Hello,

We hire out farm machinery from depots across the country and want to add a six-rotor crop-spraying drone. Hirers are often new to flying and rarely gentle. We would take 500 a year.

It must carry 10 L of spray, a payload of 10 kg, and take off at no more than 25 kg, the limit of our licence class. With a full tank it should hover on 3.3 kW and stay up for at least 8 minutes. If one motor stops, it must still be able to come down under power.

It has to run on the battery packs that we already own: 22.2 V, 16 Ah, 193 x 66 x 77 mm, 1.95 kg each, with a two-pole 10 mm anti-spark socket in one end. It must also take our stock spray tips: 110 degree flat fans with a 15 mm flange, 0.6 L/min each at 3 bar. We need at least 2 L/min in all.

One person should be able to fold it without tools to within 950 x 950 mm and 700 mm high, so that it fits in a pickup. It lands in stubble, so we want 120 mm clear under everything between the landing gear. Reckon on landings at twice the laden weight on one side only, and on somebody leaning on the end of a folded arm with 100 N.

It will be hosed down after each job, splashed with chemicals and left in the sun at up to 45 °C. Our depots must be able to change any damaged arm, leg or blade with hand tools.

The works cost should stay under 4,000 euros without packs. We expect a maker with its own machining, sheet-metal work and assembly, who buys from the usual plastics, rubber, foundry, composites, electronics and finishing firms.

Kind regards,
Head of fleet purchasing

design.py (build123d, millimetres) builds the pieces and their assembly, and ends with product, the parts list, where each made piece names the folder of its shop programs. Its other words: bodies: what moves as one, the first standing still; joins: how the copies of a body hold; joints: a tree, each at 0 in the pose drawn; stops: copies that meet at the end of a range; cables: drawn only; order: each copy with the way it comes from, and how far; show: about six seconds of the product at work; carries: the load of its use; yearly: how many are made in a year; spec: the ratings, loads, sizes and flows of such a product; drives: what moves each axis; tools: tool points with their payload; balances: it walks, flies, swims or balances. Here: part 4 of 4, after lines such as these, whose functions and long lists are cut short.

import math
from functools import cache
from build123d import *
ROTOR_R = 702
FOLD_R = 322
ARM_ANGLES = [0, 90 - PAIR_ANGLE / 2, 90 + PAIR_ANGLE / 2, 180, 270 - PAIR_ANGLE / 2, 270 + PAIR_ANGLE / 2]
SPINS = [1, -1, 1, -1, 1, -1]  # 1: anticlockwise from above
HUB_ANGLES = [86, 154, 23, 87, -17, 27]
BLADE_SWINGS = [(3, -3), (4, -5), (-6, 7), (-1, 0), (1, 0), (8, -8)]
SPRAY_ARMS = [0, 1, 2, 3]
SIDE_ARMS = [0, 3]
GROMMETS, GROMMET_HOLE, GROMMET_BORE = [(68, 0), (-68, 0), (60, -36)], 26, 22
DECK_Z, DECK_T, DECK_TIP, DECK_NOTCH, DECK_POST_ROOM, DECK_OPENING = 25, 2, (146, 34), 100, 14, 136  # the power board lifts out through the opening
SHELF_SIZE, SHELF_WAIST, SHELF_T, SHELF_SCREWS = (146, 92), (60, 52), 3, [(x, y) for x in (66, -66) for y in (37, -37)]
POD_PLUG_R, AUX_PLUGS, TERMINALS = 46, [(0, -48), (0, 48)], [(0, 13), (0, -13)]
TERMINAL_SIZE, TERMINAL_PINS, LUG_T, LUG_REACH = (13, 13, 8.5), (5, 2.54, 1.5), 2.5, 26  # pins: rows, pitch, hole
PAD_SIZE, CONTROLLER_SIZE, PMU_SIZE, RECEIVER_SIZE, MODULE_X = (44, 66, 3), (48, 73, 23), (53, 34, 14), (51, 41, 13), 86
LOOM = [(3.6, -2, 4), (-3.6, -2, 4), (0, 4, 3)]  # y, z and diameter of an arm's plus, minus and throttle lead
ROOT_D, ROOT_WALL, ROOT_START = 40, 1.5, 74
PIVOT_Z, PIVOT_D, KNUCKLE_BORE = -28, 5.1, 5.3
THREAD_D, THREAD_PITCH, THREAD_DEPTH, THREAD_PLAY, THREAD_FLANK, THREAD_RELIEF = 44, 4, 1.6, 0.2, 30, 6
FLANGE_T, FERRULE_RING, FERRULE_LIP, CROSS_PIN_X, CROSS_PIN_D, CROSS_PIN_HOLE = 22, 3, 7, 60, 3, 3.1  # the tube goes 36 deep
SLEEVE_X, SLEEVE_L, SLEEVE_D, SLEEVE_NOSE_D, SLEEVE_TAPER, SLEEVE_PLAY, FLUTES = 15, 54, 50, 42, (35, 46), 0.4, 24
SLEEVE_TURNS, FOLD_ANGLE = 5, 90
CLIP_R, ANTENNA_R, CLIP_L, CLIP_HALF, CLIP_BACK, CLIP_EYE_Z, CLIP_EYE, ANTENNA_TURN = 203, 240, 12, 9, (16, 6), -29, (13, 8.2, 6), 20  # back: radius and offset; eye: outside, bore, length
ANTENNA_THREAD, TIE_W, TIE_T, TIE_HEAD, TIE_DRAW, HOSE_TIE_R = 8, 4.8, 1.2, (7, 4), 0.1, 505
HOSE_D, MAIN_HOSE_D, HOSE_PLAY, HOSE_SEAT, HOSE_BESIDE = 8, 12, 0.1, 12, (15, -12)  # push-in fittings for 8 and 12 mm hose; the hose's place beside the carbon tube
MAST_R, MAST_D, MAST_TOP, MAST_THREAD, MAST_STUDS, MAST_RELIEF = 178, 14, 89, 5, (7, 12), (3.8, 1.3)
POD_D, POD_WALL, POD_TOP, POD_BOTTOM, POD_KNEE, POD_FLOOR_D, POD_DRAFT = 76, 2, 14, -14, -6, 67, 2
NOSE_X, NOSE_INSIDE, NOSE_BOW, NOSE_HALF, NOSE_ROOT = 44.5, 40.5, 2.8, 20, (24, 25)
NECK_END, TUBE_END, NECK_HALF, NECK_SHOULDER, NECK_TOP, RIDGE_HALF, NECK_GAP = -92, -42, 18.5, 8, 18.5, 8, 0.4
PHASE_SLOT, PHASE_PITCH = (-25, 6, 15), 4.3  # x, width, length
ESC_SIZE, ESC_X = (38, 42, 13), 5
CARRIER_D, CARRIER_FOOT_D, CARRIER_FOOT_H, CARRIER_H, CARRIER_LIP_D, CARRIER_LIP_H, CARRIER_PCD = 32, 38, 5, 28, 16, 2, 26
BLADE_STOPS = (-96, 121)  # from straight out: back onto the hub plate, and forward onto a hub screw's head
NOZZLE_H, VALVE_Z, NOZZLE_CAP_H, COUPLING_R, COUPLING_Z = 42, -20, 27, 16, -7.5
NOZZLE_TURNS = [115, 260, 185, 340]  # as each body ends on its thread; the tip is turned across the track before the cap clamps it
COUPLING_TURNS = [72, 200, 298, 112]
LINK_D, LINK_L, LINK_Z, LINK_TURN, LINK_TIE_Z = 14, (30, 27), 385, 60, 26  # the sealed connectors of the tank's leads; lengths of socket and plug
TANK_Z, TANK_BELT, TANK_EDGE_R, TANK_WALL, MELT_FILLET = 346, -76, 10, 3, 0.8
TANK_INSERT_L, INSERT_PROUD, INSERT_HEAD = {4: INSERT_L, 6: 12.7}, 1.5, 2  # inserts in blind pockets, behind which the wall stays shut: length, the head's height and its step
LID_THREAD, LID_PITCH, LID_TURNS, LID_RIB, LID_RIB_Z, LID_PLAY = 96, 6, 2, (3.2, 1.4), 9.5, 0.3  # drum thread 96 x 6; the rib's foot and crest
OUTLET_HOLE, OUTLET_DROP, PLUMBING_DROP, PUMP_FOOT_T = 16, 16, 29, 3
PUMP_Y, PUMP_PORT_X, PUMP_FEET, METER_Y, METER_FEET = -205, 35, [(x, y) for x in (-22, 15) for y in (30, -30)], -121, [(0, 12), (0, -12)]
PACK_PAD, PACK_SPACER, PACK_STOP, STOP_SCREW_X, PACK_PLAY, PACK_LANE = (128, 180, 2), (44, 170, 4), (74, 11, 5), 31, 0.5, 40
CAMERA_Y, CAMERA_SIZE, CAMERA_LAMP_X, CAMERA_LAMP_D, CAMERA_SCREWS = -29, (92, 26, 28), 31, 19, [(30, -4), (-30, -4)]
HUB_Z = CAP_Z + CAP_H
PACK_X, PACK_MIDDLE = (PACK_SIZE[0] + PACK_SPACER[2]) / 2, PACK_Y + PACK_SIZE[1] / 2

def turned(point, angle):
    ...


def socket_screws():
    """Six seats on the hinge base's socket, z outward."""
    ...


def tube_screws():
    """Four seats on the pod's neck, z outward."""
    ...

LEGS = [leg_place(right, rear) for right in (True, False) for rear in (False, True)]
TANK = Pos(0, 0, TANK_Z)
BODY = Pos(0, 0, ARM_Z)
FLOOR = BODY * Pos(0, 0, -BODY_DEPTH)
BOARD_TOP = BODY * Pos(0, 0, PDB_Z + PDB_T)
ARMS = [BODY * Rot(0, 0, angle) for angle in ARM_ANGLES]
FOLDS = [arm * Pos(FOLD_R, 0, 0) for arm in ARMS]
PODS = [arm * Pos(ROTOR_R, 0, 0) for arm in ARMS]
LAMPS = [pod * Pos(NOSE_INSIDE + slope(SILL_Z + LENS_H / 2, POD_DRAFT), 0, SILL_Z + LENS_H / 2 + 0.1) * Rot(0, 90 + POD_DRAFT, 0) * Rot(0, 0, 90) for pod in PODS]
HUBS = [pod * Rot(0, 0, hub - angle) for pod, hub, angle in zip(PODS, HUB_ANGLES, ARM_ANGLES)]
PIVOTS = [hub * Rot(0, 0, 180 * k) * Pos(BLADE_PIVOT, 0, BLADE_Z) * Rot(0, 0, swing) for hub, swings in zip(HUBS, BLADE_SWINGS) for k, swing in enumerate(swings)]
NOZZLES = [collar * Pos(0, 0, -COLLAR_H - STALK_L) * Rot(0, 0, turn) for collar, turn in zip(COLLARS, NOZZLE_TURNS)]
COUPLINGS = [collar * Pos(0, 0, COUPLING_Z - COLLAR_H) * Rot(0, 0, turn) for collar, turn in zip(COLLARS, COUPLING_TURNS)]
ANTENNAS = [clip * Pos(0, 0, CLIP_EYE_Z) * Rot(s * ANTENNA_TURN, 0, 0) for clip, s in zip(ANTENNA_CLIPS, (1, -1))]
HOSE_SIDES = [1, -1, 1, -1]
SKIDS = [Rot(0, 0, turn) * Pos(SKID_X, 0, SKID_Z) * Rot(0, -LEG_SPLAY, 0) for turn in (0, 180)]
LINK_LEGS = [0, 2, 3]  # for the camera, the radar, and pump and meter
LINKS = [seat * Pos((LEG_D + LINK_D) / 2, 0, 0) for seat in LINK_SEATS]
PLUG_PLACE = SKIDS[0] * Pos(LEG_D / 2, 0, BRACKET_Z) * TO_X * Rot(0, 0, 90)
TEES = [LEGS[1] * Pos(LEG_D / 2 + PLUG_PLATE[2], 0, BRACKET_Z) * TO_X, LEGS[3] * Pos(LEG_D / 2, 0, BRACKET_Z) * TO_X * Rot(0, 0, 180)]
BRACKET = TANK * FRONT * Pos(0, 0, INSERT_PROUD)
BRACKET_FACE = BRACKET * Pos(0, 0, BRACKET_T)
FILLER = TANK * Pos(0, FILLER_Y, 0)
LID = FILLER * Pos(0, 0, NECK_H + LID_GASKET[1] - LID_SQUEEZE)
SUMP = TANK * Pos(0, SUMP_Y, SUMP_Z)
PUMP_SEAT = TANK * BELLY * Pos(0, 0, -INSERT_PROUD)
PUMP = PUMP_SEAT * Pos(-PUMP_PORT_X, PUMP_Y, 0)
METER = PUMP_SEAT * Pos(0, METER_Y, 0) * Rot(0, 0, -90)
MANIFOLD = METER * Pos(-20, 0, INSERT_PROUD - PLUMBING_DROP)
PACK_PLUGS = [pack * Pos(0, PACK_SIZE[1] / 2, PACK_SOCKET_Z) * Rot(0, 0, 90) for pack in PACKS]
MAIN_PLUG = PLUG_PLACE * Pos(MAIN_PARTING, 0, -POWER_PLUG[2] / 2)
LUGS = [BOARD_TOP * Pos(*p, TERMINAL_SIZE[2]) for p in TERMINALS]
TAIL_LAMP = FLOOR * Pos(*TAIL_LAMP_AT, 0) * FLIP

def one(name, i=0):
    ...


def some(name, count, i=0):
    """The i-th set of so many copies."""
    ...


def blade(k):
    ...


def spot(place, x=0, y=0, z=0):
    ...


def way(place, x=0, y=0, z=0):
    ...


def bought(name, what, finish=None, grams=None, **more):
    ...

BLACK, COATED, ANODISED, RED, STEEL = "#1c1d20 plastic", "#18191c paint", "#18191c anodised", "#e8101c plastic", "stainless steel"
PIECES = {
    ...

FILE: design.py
    **bought("Camera", "camera module with two lamps 12 V 3 W", BLACK, 55), **bought("Camera lamp", "camera module with two lamps 12 V 3 W", "white plastic", 2),
}

NAMES = ["right", "rear right", "rear left", "left", "front left", "front right"]
STALK_PIECES = ["Nozzle mount", "Mount insert", "Stalk bobbin", "Stalk collar", "Stalk", "Stalk clip", "Hose coupling", "Nozzle body", "Nozzle cap", "Nozzle tip", "Hose tie"]
BODIES, JOINTS, STOPS = {"frame": ["Fuselage-1"], "cap": ["Tank cap-1", "Cap gasket-1", "Cap vent-1"]}, [], []
JOINS = [
    # The inserts are melted in; their knurls, which stand 0.7 over the holes, are left out
    *[[copy, "Canopy-1", "press"] for copy in some("Canopy insert", 6)], *[[one("Mount insert", k), one("Nozzle mount", k), "press"] for k in range(4)],
    *[[copy, "Fuselage-1", "press"] for copy in some("Floor insert", 16) + some("Board insert", 4)],
    *[[copy, "Tank-1", "press"] for copy in some("Plate insert", 5) + some("Small tank insert", 10) + some("Large tank insert", 8)],
    # Gaskets and pads are self-adhesive, and the modules are held by foam tape
    *[[copy, "Fuselage-1", "glue"] for copy in some("End gasket", 2) + some("Side gasket", 4) + ["Status lamp-1"]], ["Battery pad-1", "Battery plate-1", "glue"], ["Pack spacer-1", "Battery-1", "glue"],
    *[[copy, "Deck-1", "glue"] for copy in ("Power module-1", "Receiver-1")], ["Damping pad-1", "Controller shelf-1", "glue"], ["Flight controller-1", "Damping pad-1", "glue"],
    *[[copy, "Fuselage-1", "snap"] for copy in some("Grommet", 3)], *[[copy, "Deck-1", "press"] for copy in some("Deck nut", 4) + some("Clamp nut", 24)],
    *[[copy, "Battery plate-1", "press"] for copy in some("Stop standoff", 4)],
    *[[copy, "Power board-1", "solder"] for copy in some("Pod plug", 6) + some("Auxiliary plug", 2) + some("Power terminal", 2)],
    *[[one("Link tie", k), copy, "tie"] for k, leg in enumerate(LINK_LEGS) for copy in (one("Link socket", k), one("Leg", leg))],
    *[[one("Clip tie", k), copy, "tie"] for k, i in enumerate(SPRAY_ARMS + SIDE_ARMS) for copy in (one("Root clip", k), one("Root tube", i))],
    *[[one("Hose tie", k), one("Carbon tube", i), "tie"] for k, i in enumerate(SPRAY_ARMS)], *[[one("Stalk clip", k), one("Stalk", k), "clamp"] for k in range(4)],
    *[[one("Foot sleeve", k), one("Skid", k // 2), "press"] for k in range(4)],
    *[[one("Root nut", k), one("Root tube", k // 6), "crimp"] for k in range(36)],
    ["Tank outlet-1", "Tank-1", "weld"], ["Cap vent-1", "Tank cap-1", "snap"], ["Cap gasket-1", "Tank cap-1", "press"], ["Strainer-1", "Tank-1", "rests"],
    *[[one("Nozzle cap", k), one("Nozzle body", k), "press"] for k in range(4)],  # a quarter-turn bayonet over a seal
    # The tee's collet bites into the meter's stem; the plugs are held by their sprung contacts
    ["Reducing tee-1", "Flow meter-1", "press"], ["Main plug-1", "Main socket-1", "press"], *[[one("Pack plug", k), one("Battery", k), "press"] for k in range(2)],
    *[[one("Link plug", k), one("Link socket", k), "press"] for k in range(3)],
    *[[strap, copy, "tie"] for strap in some("Battery strap", 2) for copy in some("Battery", 2)],
]
for i, side in enumerate(NAMES):
    arm, sleeve, rotor = f"{side} arm", f"{side} sleeve", f"{side} rotor"
    BODIES[arm] = [*[one(name, i) for name in ("Hinge tongue", "Cross pin", "Carbon tube", "Pod housing", "Pod cover", "Lamp lens", "Lamp board", "Speed controller", "Stator carrier",
                                               "Stator core", "Stator winding", "Bearing spacer", "Pod bung", "Phase seal")], *some("Bearing outer ring", 2, i),
                   *[copy for name in ("Cover screw", "Neck screw", "Tube screw", "Carrier screw") for copy in some(name, 4, i)],
                   *([one(name, i) for name in STALK_PIECES] + some("Mount screw", 2, i) if i in SPRAY_ARMS else [])]
    BODIES[sleeve] = [one("Lock sleeve", i)]
    BODIES[rotor] = [*[one(name, i) for name in ("Rotor cap", "Magnet ring", "Motor shaft", "Shaft clip", "Bearing spring", "Hub plate", "Hub top plate")], *some("Bearing inner ring", 2, i),
                     *some("Hub screw", 4, i), *some("Blade bush", 2, i), *some("Blade washer", 4, i), *some("Blade spring", 2, i), *some("Blade screw", 2, i)]
    # The pod's halves and the lens are bedded in silicone sealant, which also fills the neck's gap; the carrier's foot sits on bare metal with thermal paste
    JOINS += [[one(a, i), one(b, i), how] for a, b, how in (
        ("Root bung", "Root tube", "press"), ("Pod bung", "Carbon tube", "press"), ("Pod cover", "Pod housing", "glue"), ("Phase seal", "Pod housing", "glue"),
        ("Root seal", "Root tube", "press"), ("Carbon tube", "Hinge tongue", "glue"), ("Cross pin", "Hinge tongue", "glue"),
        ("Lamp lens", "Pod cover", "glue"), ("Lamp board", "Lamp lens", "glue"), ("Speed controller", "Pod cover", "glue"), ("Stator core", "Stator carrier", "glue"),
        ("Magnet ring", "Rotor cap", "glue"), ("Motor shaft", "Rotor cap", "press"), ("Shaft clip", "Motor shaft", "snap"))]
    # The inner rings slide on, and retaining compound sets them under the wave spring's preload; the outer rings are pressed in (M7), drawn size on size
    JOINS += [[copy, one("Stator carrier", i), "press"] for copy in some("Bearing outer ring", 2, i)] + [[copy, one("Motor shaft", i), "glue"] for copy in some("Bearing inner ring", 2, i)]
    JOINTS += [
        {"name": f"{side} fold", "type": "hinge", "on": "frame", "moves": arm, "at": spot(FOLDS[i], z=PIVOT_Z), "axis": way(FOLDS[i], y=1), "range": [0, FOLD_ANGLE],
         "after": {f"{side} lock": 360 * SLEEVE_TURNS}, "holds_by": [one("Lock sleeve", i), one("Hinge tongue", i)]},
        {"name": f"{side} lock", "type": "screw", "on": arm, "moves": sleeve, "at": spot(FOLDS[i], SLEEVE_X), "axis": way(FOLDS[i], x=1), "pitch": THREAD_PITCH,
         "range": [0, 360 * SLEEVE_TURNS], "comes_out": True},
        {"name": f"{side} motor", "type": "hinge", "on": arm, "moves": rotor, "at": spot(PODS[i], z=POD_TOP + CARRIER_H / 2), "axis": [0, 0, SPINS[i]]}]
    STOPS += [{"joint": f"{side} fold", "at": angle, "between": [one("Hinge tongue", i), one("Hinge base", i)]} for angle in (0, FOLD_ANGLE)]
    for k, swing in enumerate(BLADE_SWINGS[i]):
        BODIES[f"{side} blade {k + 1}"] = [blade(2 * i + k)]
        JOINTS += [{"name": f"{side} blade pivot {k + 1}", "type": "hinge", "on": rotor, "moves": f"{side} blade {k + 1}", "at": spot(PIVOTS[2 * i + k]), "axis": [0, 0, SPINS[i]],
                    "range": [end - SPINS[i] * swing for end in BLADE_STOPS], "holds_by": [one("Blade washer", 4 * i + 2 * k + 1), blade(2 * i + k)]}]
        meets = [one("Hub plate", i), one("Hub screw", 4 * i + (2 * k - (SPINS[i] < 0)) % 4)]
        STOPS += [{"joint": JOINTS[-1]["name"], "at": end, "between": [blade(2 * i + k), copy]} for end, copy in zip(JOINTS[-1]["range"], meets)]
JOINTS += [{"name": "filler cap", "type": "screw", "on": "frame", "moves": "cap", "at": spot(LID), "axis": [0, 0, 1], "pitch": LID_PITCH, "range": [0, 360 * (LID_TURNS + 1)], "comes_out": True}]

UP, DOWN = [0, 0, 1], [0, 0, -1]


def put(copies, side=None, travel=30, **more):
    return {"put": [copies] if isinstance(copies, str) else copies, **({"from": side, "travel": travel} if side else {}), **more}


def group(name, *steps):
    return {"group": name, "steps": list(steps)}


def root_steps(i):
    """A root tube with all that is slid or screwed onto it."""
    out, back = way(ARMS[i], x=1), way(ARMS[i], x=-1)
    nuts, screws = ([put(some(name, 2, 3 * i + k), way(FOLDS[i] * seat, z=1), 12) for k, seat in enumerate(socket_screws()[::2])] for name in ("Root nut", "Socket screw"))
    return [group(f"root {i + 1}", put(one("Root tube", i)), *nuts, put(one("Hinge base", i), out, 70), *screws, put(one("Root seal", i), back, 110)), put(f"@root {i + 1}", UP, 60)]


def motor_steps(i):
    """A motor on its housing, and the cover with controller and lamp."""
    bearings = [[one(name, 2 * i + k) for name in ("Bearing outer ring", "Bearing inner ring")] for k in range(2)]
    return [group(f"bell {i + 1}", put(one("Rotor cap", i)), put(one("Motor shaft", i), UP, 50), put(one("Magnet ring", i), DOWN, 35)),
            group(f"motor {i + 1}", put(one("Stator carrier", i)), put(bearings[1], DOWN, 35), put(one("Bearing spacer", i), DOWN), put(bearings[0], DOWN, 12),
                  put([one("Stator core", i), one("Stator winding", i)], UP, 35), put(one("Bearing spring", i), UP, 10), put(f"@bell {i + 1}", UP, 45), put(one("Shaft clip", i), way(HUBS[i], x=-1), 45),
                  put(one("Pod housing", i), DOWN), put(some("Carrier screw", 4, i), DOWN, 22), put(one("Phase seal", i), in_place="poured")),
            group(f"lamp {i + 1}", put(one("Lamp lens", i)), put(one("Lamp board", i), way(LAMPS[i], z=-1), 10)),
            group(f"cover {i + 1}", put(one("Pod cover", i)), put(one("Speed controller", i), UP, 20), put(f"@lamp {i + 1}", way(LAMPS[i], y=1), 20))]


def arm_steps(i):
    out, across = way(ARMS[i], x=1), way(ARMS[i], y=1)
    screws = [put(some("Tube screw", 2, 2 * i + k), way(PODS[i] * seat, z=1), 12) for k, seat in enumerate(tube_screws()[::2])]
    return [group(f"tube {i + 1}", put(one("Hinge tongue", i)), put(one("Carbon tube", i), out, 35), put(one("Cross pin", i), across, 40)),
            put(f"@tube {i + 1}", out, 60), put(some("Friction washer", 2, i), DOWN, 20), put(one("Pivot bolt", i), across, 55),
            *[put(one(name, i), way(ARMS[i], y=-1), 15) for name in ("Pivot spring", "Pivot nut")],
            put(one("Lock sleeve", i), path=[way(ARMS[i], x=SLEEVE_TURNS * THREAD_PITCH), way(ARMS[i], x=320)], lead=THREAD_PITCH, at=spot(FOLDS[i], SLEEVE_X)), put(one("Pod bung", i), out, 12),
            *motor_steps(i), put(f"@motor {i + 1}", UP, 40), put(f"@cover {i + 1}", DOWN, 40), put(some("Cover screw", 4, i) + some("Neck screw", 4, i), DOWN), *screws,
            put(one("Root bung", i), way(ARMS[i], x=-1), 10)]


def leg_steps(k):
    down = way(LEGS[k], z=-1)
    return [put(one("Leg", k), down, 45), put(one("Leg bolt", k), way(LEGS[k], y=1), 40), put(one("Leg nut", k), way(LEGS[k], y=-1), 14), put(one("Tank saddle", k), down, 335),
            put(one("Saddle bolt", k), way(LEGS[k], y=1), 40), put(one("Saddle nut", k), way(LEGS[k], y=-1), 14)]


def skid_steps(side):
    out, back, legs = way(SKIDS[side], x=1), way(SKIDS[side], x=-1), (2 * side, 2 * side + 1)
    return [put([one("Skid clamp", 2 * k + 1) for k in legs], back, 20), put(one("Skid", side), out), put([one("Skid clamp", 2 * k) for k in legs], out, 20),
            put(some("Skid bolt", 6, side), out, 40), put(some("Skid nut", 6, side), back, 14),
            *[put(one("Foot sleeve", 2 * side + k), way(SKIDS[side], y=s), 190) for k, s in enumerate((1, -1))]]


AHEAD, OUTSIDE, INSIDE = way(BRACKET, z=1), way(SKIDS[0], x=1), way(SKIDS[0], x=-1)
ORDER = [
    put("Fuselage-1"), put(some("Board insert", 4), UP, 15), put(some("Floor insert", 16), DOWN, 15), put(some("Grommet", 3), DOWN, 15), put("Status lamp-1", DOWN, 15),
    group("power board", put("Power board-1"), put(some("Pod plug", 6) + some("Auxiliary plug", 2) + some("Power terminal", 2), UP, 10)), put("@power board", UP, 50), put(some("Board screw", 4), UP, 50),
    put(some("End gasket", 2) + some("Side gasket", 4), UP, 10), *[step for i in range(6) for step in root_steps(i)], put(some("Arm clamp", 6), UP, 40),
    group("deck", put("Deck-1"), put(some("Deck nut", 4), DOWN, 10), put(some("Clamp nut", 24), UP, 10)), put("@deck", UP, 20), put(some("Clamp washer", 24), DOWN, 45), put(some("Deck screw", 24), DOWN, 80),
    put(some("Leg socket", 4), DOWN, 20), put(some("Flange screw", 16), DOWN, 20), *[step for k in range(4) for step in leg_steps(k)],
    group("plug bracket", put("Plug bracket-1"), put("Main socket-1", INSIDE, 15), put(some("Plug screw", 2), OUTSIDE, 12)), put("@plug bracket", OUTSIDE, 40),
    *[step for side in range(2) for step in (put(one("Hose tee", side), way(SKIDS[side], x=1), 20), put(one("Tee bolt", side), way(SKIDS[side], x=1), 50))],
    put("Bracket bolt-1", OUTSIDE, 40), put(some("Bracket nut", 2), INSIDE, 16), put("Bracket nut-3", way(SKIDS[1], x=-1), 18),
    # All that has a lead into the body is fitted while the bay is open; the tank's leads end outside it, at the three sockets on the legs
    *[put(one("Link socket", k), way(place, x=1), 10) for k, place in enumerate(LINKS)], put(some("Link tie", 3), in_place="tied"), put(some("Cable lug", 2), UP, 60), put(some("Lug screw", 2), UP, 60),
    *[step for i in range(6) for step in arm_steps(i)],
    put(some("Root clip", 6), DOWN, 20), put(some("Clip tie", 6), in_place="tied"),
    *[put(one(name, k), way(ANTENNAS[k], x=s), travel) for k in range(2) for name, s, travel in (("Rod antenna", 1, 24), ("Antenna nut", -1, 12))],
    put(["Mast clamp-1", "Mast clamp-3"], UP), put(["Mast clamp-2", "Mast clamp-4"], DOWN), put(some("Mast screw", 4), UP), put(some("Mast nut", 4), DOWN, 15), put(some("Mast", 2), UP, 15),
    put(some("Compass nut", 2), UP, 15), put(some("Satellite antenna base", 2) + some("Satellite antenna dome", 2), UP, 15),
    put("Controller shelf-1", UP, 15), put(some("Shelf screw", 4), UP, 15), put(["Damping pad-1", "Power module-1", "Receiver-1"], UP, 15), put("Flight controller-1", UP, 15),
    group("canopy", put("Canopy-1"), put(some("Canopy insert", 6), DOWN, 15)), put("@canopy", path=[[0, 0, 57], [0, -380, 0]]), put(some("Canopy screw", 6), DOWN, 60),
    group("battery plate", put("Battery plate-1"), put(some("Stop standoff", 4), DOWN, 10), put(some("Pack stop", 2) + ["Battery pad-1"], UP, 15), put(some("Stop screw", 4), UP, 15)),
    group("tank", put("Tank-1"), put(some("Plate insert", 5), UP, 15), put(some("Small tank insert", 10)[:4], AHEAD, 15), put(some("Small tank insert", 10)[4:], way(PUMP_SEAT, z=-1), 15),
          *[put(some("Large tank insert", 4, side), way(SKIDS[side], x=1), 20) for side in range(2)], put("Tank outlet-1", DOWN, 15),
          put(["Pump-1", "Flow meter-1"], way(PUMP_SEAT, z=-1), 60), *[put(some(name, 6), way(PUMP_SEAT, z=-1), 15) for name in ("Pump washer", "Pump screw")], put("Reducing tee-1", way(PUMP_SEAT, y=1), 15),
          put("@battery plate", UP, 15), put(some("Slot washer", 4), UP, 15), put(["Plate screw-1", *some("Slot screw", 4)], UP, 15), put("Radar bracket-1", AHEAD, 15), put(some("Bracket screw", 4), AHEAD, 15),
          put("Radar-1", AHEAD, 20), put(["Camera-1", *some("Camera lamp", 2)], AHEAD, 20), put(some("Radar screw", 4) + some("Camera screw", 2), AHEAD, 35)),
    put("@tank", DOWN, 380), *[put(some("Tank bolt", 4, side), way(SKIDS[side], x=1), 45) for side in range(2)], *skid_steps(0), *skid_steps(1),
    *[put(one("Link plug", k), path=[way(LEGS[leg], z=-9), way(LEGS[leg], y=-10 if leg < 2 else 10), way(LEGS[leg], x=70)]) for k, leg in enumerate(LINK_LEGS)],
    group("mounts", put(some("Nozzle mount", 4)), put(some("Mount insert", 4), DOWN, 15)), put("@mounts", DOWN, 20), put(some("Mount screw", 8), DOWN, 40),
    *[put(some(name, 4), DOWN, 20) for name in ("Stalk bobbin", "Stalk collar", "Stalk")],
    put(some("Stalk clip", 4) + some("Hose coupling", 4), DOWN, 115), put(some("Nozzle body", 4) + some("Nozzle tip", 4) + some("Nozzle cap", 4), DOWN, 15), put(some("Hose tie", 4), in_place="tied"),
    put("Strainer-1", UP, 50), group("cap", put(["Tank cap-1", "Cap gasket-1"]), put("Cap vent-1", UP, 12)), put("@cap", path=[[0, 0, (LID_TURNS + 1) * LID_PITCH], [0, 0, 10]], lead=LID_PITCH, at=spot(LID)),
    # Each pack goes in from the front, right of the radar's gland and over the front stop; no lead crosses that lane
    group("right pack", put("Battery-1"), put("Pack spacer-1", [-1, 0, 0], 10)),
    *[put(pack, path=[[0, 0, 5.5], [PACK_LANE - s * PACK_X, 0, 0], [0, -420, 0]]) for pack, s in (("Battery-2", -1), ("@right pack", 1))],
    *[put(strap, in_place="threaded") for strap in some("Battery strap", 2)], put(some("Pack plug", 2), [0, 1, 0], 15), put("Main plug-1", path=[[0, 14, 0], [-35, 0, 0], [0, 330, 0]]),
    # Each rotor is balanced without blades to G6.3, with putty under its cap; blades, spares too, are conditioned with water, then paired within 3 g mm in weight times balance radius
    put(some("Hub plate", 6), UP, 15), put(some("Hub screw", 24), UP, 15), put(some("Blade bush", 12), UP, 15), put(some("Blade washer", 24)[::2], UP, 15),
    put([blade(k) for k in range(12)], UP, 20), put(some("Blade washer", 24)[1::2], UP, 10), put(some("Blade spring", 12), UP, 10), put(some("Hub top plate", 6), UP, 15), put(some("Blade screw", 12), UP, 25),
]

RED_LEAD, BLACK_LEAD, HOSE = "red rubber", "black rubber", "clear"
WORLD = Pos()
LOOM_COIL = (100, 256, 3, 12)  # from, to, turns, radius
PORT_Z = DECK_Z + DECK_T + SHELF_T + PAD_SIZE[2] + CONTROLLER_SIZE[2] / 2


def run(body, place, *points):
    return [(body, Vector(spot(place, *p))) for p in points]


def cable(d, finish, *runs):
    stops = [stop for part in runs for stop in part]
    points = [p for _, p in stops]
    steps = [(b - a).normalized() for a, b in zip(points, points[1:])]
    ways = [(a + b).normalized() for a, b in zip(steps[:1] + steps, steps + steps[-1:])]
    return {"d": d, "finish": finish, "through": [[body, [round(v, 1) for v in p], [round(v, 3) for v in w]] for (body, p), w in zip(stops, ways)]}


def through_arm(i, y, z):
    """From bung to bung: a loose coil gives the 80 mm that the fold draws out, and the lead passes over tongue and cross pin."""
    start, end, turns, radius = LOOM_COIL
    shares = [k / (6 * turns) for k in range(6 * turns + 1)]
    coil = [(start + t * (end - start), *turned((y, z), 360 * turns * t)) for t in shares]
    swell = [1 + (radius / math.hypot(y, z) - 1) * min(1, 5 * t, 5 - 5 * t) for t in shares]
    return (run("frame", ARMS[i], (ROOT_START - 4, y, z), (ROOT_START + 6, y, z), *[(x, u * f, v * f) for (x, u, v), f in zip(coil, swell)], (FOLD_R - 30, y, z), (FOLD_R + 10, y, z + 3))
            + run(f"{NAMES[i]} arm", ARMS[i], (FOLD_R + CROSS_PIN_X, y, z + 6), (520, y, z), (ROTOR_R - 100, y, z), (ROTOR_R + TUBE_END - 8, y, z), (ROTOR_R + TUBE_END + 3, y, z)))


def to_controller(x, end):
    """From under the deck up through its opening to a socket in the controller's front (-1) or rear (1) end."""
    return run("frame", BODY, (x, end * 60, 24), (x, end * 57, 37), (x, end * 46, PORT_Z), (x, end * 35.5, PORT_Z))


def up_grommet(k, x, y):
    return run("frame", FLOOR * Pos(*GROMMETS[k]), (x, y, -4), (x, y, 7))


def pod_cables(i):
    arm, end = f"{NAMES[i]} arm", 1 if i < 3 else -1
    port = [17.5, 7.5, -7.5, -17.5, -7.5, 7.5][i]
    feed = [cable(d, finish, run("frame", ARMS[i], (POD_PLUG_R, y, -14), (POD_PLUG_R + 3, y, -6), (POD_PLUG_R + 13, y, z)), through_arm(i, y, z), run(arm, PODS[i], (-30, y, -4), (ESC_X - 18.5, y, -7.5)))
            for finish, (y, z, d) in zip((RED_LEAD, BLACK_LEAD), LOOM)]
    turn = (run("frame", BODY, (1.8 * port, end * 48, 12)) if i in SIDE_ARMS else []) + run("frame", ARMS[i], (58, 0, 7))
    throttle = cable(LOOM[2][2], BLACK_LEAD, to_controller(port, end)[::-1], turn, through_arm(i, *LOOM[2][:2]), run(arm, PODS[i], (-31, 0, 1), (-24, 0, -6), (ESC_X - 18.5, 0, -8)))
    phases = [cable(4, finish, run(arm, PODS[i], (-11, y, -5.3), (-18, y, -1), (-24, y, 5), (PHASE_SLOT[0], y, 11), (PHASE_SLOT[0], y, 16.8)))
              for finish, y in (("yellow rubber", PHASE_PITCH), ("blue rubber", 0), ("orange rubber", -PHASE_PITCH))]
    lamp = cable(2, BLACK_LEAD, run(arm, PODS[i], (ESC_X + 18.5, 0, -8), (31, 0, -6.5), (NOSE_INSIDE - 2.8, 0, -5)))
    return [*feed, throttle, *phases, lamp]

def spray_hoses(i):
    arm, side, tee = f"{NAMES[i]} arm", HOSE_SIDES[i], TEES[i > 1]
    if i in SIDE_ARMS:
        top = -1 if i == 0 else 1
        start = run("frame", tee, (top * 12, 12, 7), (top * 24, 12, 7)) + run("frame", ARMS[i], (142, side * 52, -64), (158, side * 18, -44), (180, side * 2, -33))
    else:
        start = run("frame", tee, (0, 24, 7), (0, 36, 7)) + run("frame", ARMS[i], (172, side * 58, -88), (166, side * 22, -60), (182, side * 2, -36))
    along = run("frame", ARMS[i], (CLIP_R - 7, 0, CLIP_EYE_Z), (CLIP_R + 8, 0, CLIP_EYE_Z), (250, side * 12, -29), (290, side * 26, -22), (FOLD_R, side * 32, -14))
    coupling, nozzle = COUPLINGS[i], NOZZLES[i]
    across = turned((COUPLING_R, 0), COUPLING_TURNS[i] - ARM_ANGLES[i])[1]
    outer = run(arm, ARMS[i], (375, side * 28, -16), (425, side * 24, -15), *[(HOSE_TIE_R + x, side * HOSE_BESIDE[0], HOSE_BESIDE[1]) for x in (-20, 20)], (575, side * 16, -13), (612, side * 17, -20), (642, (side * 16 + across) / 2, -27))
    swing = (NOZZLE_TURNS[i] - COUPLING_TURNS[i]) % 360 - 180
    down = [(*turned((15, 0), swing * share), z) for share, z in ((0.15, -35), (0.5, -58), (0.9, -84))]
    return [cable(HOSE_D, HOSE, start, along, outer, run(arm, coupling, (COUPLING_R + 1, 0, 26), (COUPLING_R, 0, 10), (COUPLING_R, 0, -1))),
            cable(HOSE_D, HOSE, run(arm, coupling, (COUPLING_R, 0, -5), (COUPLING_R, 0, -16), *down), run(arm, nozzle, (-14, 0, 14), (-14, 0, 4), (-14, 0, -5)))]


def mast_cables(k):
    """The satellite antenna's and the rod antenna's lead, on the right (0) or the left (1)."""
    s, arm = 1 - 2 * k, ARMS[SIDE_ARMS[k]]
    down_mast = run("frame", arm, (MAST_R - 12, s * 5, MAST_TOP + 0.5), (MAST_R - 11, s * 8, 60), (MAST_R - 12, s * 20, 22), (MAST_R - 12, s * 25, -5), (MAST_R - 14, s * 20, -40), (140, s * 12, -53))
    along_root = run("frame", ANTENNAS[k], (-9.5, 0, 0), (-20, 0, 0)) + run("frame", arm, (203, -s * 14, -23), (180, -s * 16, -21), (166, -s * 15, -28), (158, -s * 12, -41), (144, -s * 12, -48), (118, -s * 15, -49))
    if k == 0:
        satellite = run("frame", BODY, (106, -12, -50), (76, -27, -52)) + up_grommet(2, 5, 1) + run("frame", BODY, (60, -36, -12), (44, -44, 12), (22, -56, 18)) + to_controller(12.5, -1)
        coax = run("frame", BODY, (78, -31, -49)) + up_grommet(2, 6, -3) + run("frame", BODY, (58, -32, -14), (38, -22, 8), (0, -14, 14), (-36, -10, 17))
    else:
        satellite = run("frame", BODY, (-88, 9, -52)) + up_grommet(1, -3, 7) + run("frame", BODY, (-62, 20, -14), (-46, 42, 6), (-24, 58, 14)) + to_controller(-12.5, 1)
        coax = run("frame", BODY, (-88, -10, -51)) + up_grommet(1, -3, -8) + run("frame", BODY, (-62, -22, -14), (-42, -24, 6))
    return [cable(3, BLACK_LEAD, down_mast, satellite), cable(2, BLACK_LEAD, along_root, coax, run("frame", BODY, (-43, -8 - 6 * k, 25), (-49, -8 - 4 * k, 33), (25 - MODULE_X, -4 - 8 * k, 33.5)))]


def leg_hose(k):
    s, tee = 1 - 2 * k, TEES[k]
    return cable(HOSE_D, HOSE, run("frame", MANIFOLD, (-20, s * 12, 0), (-20, s * 30, 0)), run("frame", WORLD, (s * 96, 238, 240), (s * 160, 165, 250), (s * 184, 96, 288)), run("frame", tee, (s * 45, 14, 7), (s * 24, 12, 7), (s * 12, 12, 7)))


def linked(d, finish, k, pin, from_tank, into_body):
    """A lead of the tank's, parted at the sealed connector on a leg."""
    plug, socket = (run("frame", LINKS[k], *[(*pin, z) for z in heights]) for heights in ((-LINK_L[1] - 8, 1 - LINK_L[1]), (LINK_L[0] - 1, LINK_L[0] + 6)))
    return [cable(d, finish, from_tank, plug), cable(d, finish, socket, into_body)]


def pump_lead(finish, start, pin, inside):
    """Up the tank's left side, and in by the left grommet."""
    shift = WORLD * Pos(-pin[0], -pin[1], 0)
    return linked(2.2, finish, 2, pin, start + run("frame", shift, (-140, 104, 218), (-160, 48, 248), (-162, 22, 276), (-148, 20, 312)),
                  run("frame", shift, (-96, 30, 424), (-82, 10, 436)) + up_grommet(1, -pin[0], -pin[1]) + inside)


MAIN_LEAD_D = 8
# Rails: 44.4 V, 74 A in hover and 300 A for seconds (6 AWG; plugs 180 A lasting and 400 A for 30 s), from two packs in series, each counted on to have its own short-circuit cut-out, which the buyer has yet to confirm,
#   through the anti-spark plug (the isolator) to the M6 terminals of the power board;
#   44.4 V, 50 A peak to each speed controller (its own 60 A fuse, XT60, 12 AWG pair) and on to its motor (three phases); 12 V, 0.05 A from each controller to its lamp board;
#   44.4 V, 1.4 A to the pump and 0.5 A to the power module, each by an XT30 and its own fuse; 5 V and 12 V from the power module to the flight controller,
#   and by its leads to both satellite antennas, radar, flow meter, status lamp and receiver; the receiver feeds the camera.
# Signals: six throttle leads and the pump's from the flight controller; radar on CAN; camera and both rod antennas to the receiver. Stop: by radio, then the plug.
CABLES = [
    *[c for i in range(6) for c in pod_cables(i)],
    cable(MAIN_LEAD_D, RED_LEAD, run("frame", PACK_PLUGS[0], (11, -21, 0), (10, -34, -2)), run("frame", WORLD, (88, 188, 396), (91, 140, 378), (95, 70, 362)), run("frame", MAIN_PLUG, (34, -10, -30), (14, -10, -20), (11, -10, -9))),
    cable(MAIN_LEAD_D, BLACK_LEAD, run("frame", PACK_PLUGS[0], (11, 21, 0)), run("frame", PACK_PLUGS[1], (11, -21, 0))),
    cable(MAIN_LEAD_D, BLACK_LEAD, run("frame", PACK_PLUGS[1], (11, 10, 9), (12, 4, 24)), run("frame", WORLD, (-10, 218, 444), (44, 219, 436), (76, 212, 423), (87, 186, 410), (89, 140, 394), (90, 70, 379)),
          run("frame", MAIN_PLUG, (34, 10, -30), (14, 10, -20), (11, 10, -9))),
    *[cable(MAIN_LEAD_D, finish, run("frame", PLUG_PLACE, (-26 + 5.5 * s, 21, -10), (-25 + 5.5 * s, 32, -11)), run("frame", WORLD, (102, 4.6 * s - 14, 422), (84, 4.3 * s - 3, 432)),
            run("frame", BODY, (73, 4.2 * s, -47), (66.5, 4.6 * s, -38), (59, 9 * s, -28), (44, 13 * s, -21)), run("frame", lug, (LUG_REACH + 2, 0, 5), (LUG_REACH - 10, 0, 5)))
      for finish, s, lug in zip((RED_LEAD, BLACK_LEAD), (1, -1), LUGS)],
    *[cable(2, finish, run("frame", BOARD_TOP * Pos(*AUX_PLUGS[1]), (y, 0, 14), (y, -2, 28)), run("frame", BODY, (16 + y, 28 + y, 8), (38, y + 6, 17), (43, y, 26), (50, y, 33.5), (MODULE_X - 25.5, y, 34))) for finish, y in ((RED_LEAD, -2.3), (BLACK_LEAD, 2.3))],
    cable(3, BLACK_LEAD, run("frame", BODY, (MODULE_X - 25.5, -8, 34), (50, -12, 35), (38, -36, 41), (28, -48, PORT_Z), (18, -44, PORT_Z), (17.5, -35.5, PORT_Z))),
    cable(3, BLACK_LEAD, run("frame", BODY, (25 - MODULE_X, 12, 33.5), (-50, 16, 35), (-38, 38, 41), (-28, 48, PORT_Z), (-18, 44, PORT_Z), (-17.5, 35.5, PORT_Z))),
    *[c for k in range(2) for c in mast_cables(k)],
    *[c for finish, y in ((RED_LEAD, 2.3), (BLACK_LEAD, -2.3)) for c in pump_lead(finish, run("frame", PUMP, (-61.5, y, -27), (-76, y - 2, -26)), (0, -y),
      run("frame", BODY, (-58, y - 13, -22), (-30, y - 24, -8), (-y - 5, y - 42, -4)) + run("frame", BOARD_TOP * Pos(*AUX_PLUGS[0]), (-y, 0, 22), (-y, 0, 14)))],
    *pump_lead(BLACK_LEAD, run("frame", PUMP, (-61.5, 8, -27), (-76, 6, -26)), (-3, 0), run("frame", BODY, (-58, -16, -10), (-40, -42, 4), (-16, -58, 13)) + to_controller(-12.5, -1)),
    *pump_lead(BLACK_LEAD, run("frame", METER, (0, -6.5, -37), (0, -28, -35)) + run("frame", WORLD, (-96, 190, 216)), (3, 0), run("frame", BODY, (-58, 20, -12), (-34, 44, 4), (-8, 58, 13)) + to_controller(-2.5, 1)),
    cable(2, BLACK_LEAD, run("frame", TAIL_LAMP, (0, 0, 1), (0, 0, -7)), run("frame", BODY, (20, 128, -18), (6, 88, -4), (2.5, 66, 8)), to_controller(2.5, 1)),
    *linked(3, BLACK_LEAD, 1, (0, 0), run("frame", BRACKET_FACE, (0, 89, 10), (0, 100, 10)) + run("frame", WORLD, (-8, -168, 373), (-42, -186, 362), (-70, -200, 356), (-94, -190, 358), (-104, -166, 366), (-120, -128, 358), (-137, -96, 336)),
            run("frame", WORLD, (-94, -64, 420), (-88, -36, 430), (-80, -14, 437)) + up_grommet(1, -6, -4) + run("frame", BODY, (-62, -20, -22), (-36, -46, -4), (-8, -60, 10)) + to_controller(-2.5, -1)),
    *[c for finish, s in ((RED_LEAD, 1.1), (BLACK_LEAD, -1.1)) for c in linked(2, finish, 0, (s, 0),
      run("frame", BRACKET_FACE, (43.5, CAMERA_Y + 7, 8 + s), (58, CAMERA_Y + 11, 6 + s)) + run("frame", WORLD * Pos(s, -s, 0), (106, -188, 268), (150, -155, 277), (160, -126, 302), (148, -96, 324)),
      run("frame", WORLD * Pos(s, -s, 0), (94, -66, 420), (82, -54, 434), (70, -46, 439)) + up_grommet(2, 3 + s, -6)
      + run("frame", BODY * Pos(0, -s, 0), (54, -32, -18), (24, -16, 2), (-36, 2, 15), (-43, 4, 25), (-49, 4, 33), (25 - MODULE_X, 4, 33.5)))],
    cable(MAIN_HOSE_D, HOSE, run("frame", SUMP, (0, 13, -OUTLET_DROP), (0, 26, -OUTLET_DROP)), run("frame", PUMP, *[(PUMP_PORT_X, y, INSERT_PROUD - PLUMBING_DROP) for y in (-40, -27)])),
    cable(MAIN_HOSE_D, HOSE, run("frame", PUMP, (PUMP_PORT_X, 27, INSERT_PROUD - PLUMBING_DROP)), run("frame", METER, (19, 0, INSERT_PROUD - PLUMBING_DROP))),
    *[leg_hose(k) for k in range(2)],
    *[c for i in SPRAY_ARMS for c in spray_hoses(i)],
]

product = {
    "name": "Six-rotor 10 L crop spraying drone",
    "yearly": 500,
    "pieces": PIECES,
    "bodies": BODIES,
    "joins": JOINS,
    "joints": JOINTS,
    "stops": STOPS,
    "drives": [{"joint": f"{side} motor", "by": [one("Stator core", i), one("Magnet ring", i)], "rated": 1.5, "peak": 3, "speed": 36000, "brake": False} for i, side in enumerate(NAMES)],
    "tools": [{"on": "Tank-1", "at": spot(TANK, 0, 40, TANK_BELT), "payload_kg": 10}],
    "carries": [{"on": ["Tank-1"], "newtons": 100}],
    "balances": True,
    "cables": CABLES,
    "order": ORDER,
    "show": [
        {"light": True, "seconds": 0.3},
        {"move": {f"{side} motor": 2160 + spin * (90 + arm - hub) % 360 for side, spin, arm, hub in zip(NAMES, SPINS, ARM_ANGLES, HUB_ANGLES)}, "seconds": 3.2, "steady": True},
        {"move": {f"{side} blade pivot {k + 1}": spin * (90 - 180 * k - swings[k]) for side, spin, swings in zip(NAMES, SPINS, BLADE_SWINGS) for k in range(2)}, "seconds": 0.8},
        {"move": {f"{side} lock": 360 * SLEEVE_TURNS for side in NAMES}, "seconds": 0.7},
        {"move": {f"{side} fold": FOLD_ANGLE for side in NAMES}, "seconds": 1.4},
    ],
    # Mass; as drawn it is 1.9 kg more. Loads: a rotor's peak thrust, and a hand on a folded arm's pod
    "spec": {"grams": 15000, "volts": 44.4, "watts": 3300,
             "flows": [{"of": "water", "bar": 0.02, "in": spot(FILLER, z=-35), "out": spot(SUMP, 0, 22, -OUTLET_DROP), "bore": 7},
                       {"of": "water", "bar": 3, "in": spot(NOZZLES[0], -14, 0, VALVE_Z + 24), "out": spot(NOZZLES[0], z=8 - NOZZLE_H - NOZZLE_CAP_H), "bore": 1}],
             "loads": [{"on": "Rotor cap-1", "newtons": 115, "way": UP, "at": spot(PODS[0], z=HUB_Z)}, {"joint": "right fold", "newtons": 100}]},
}
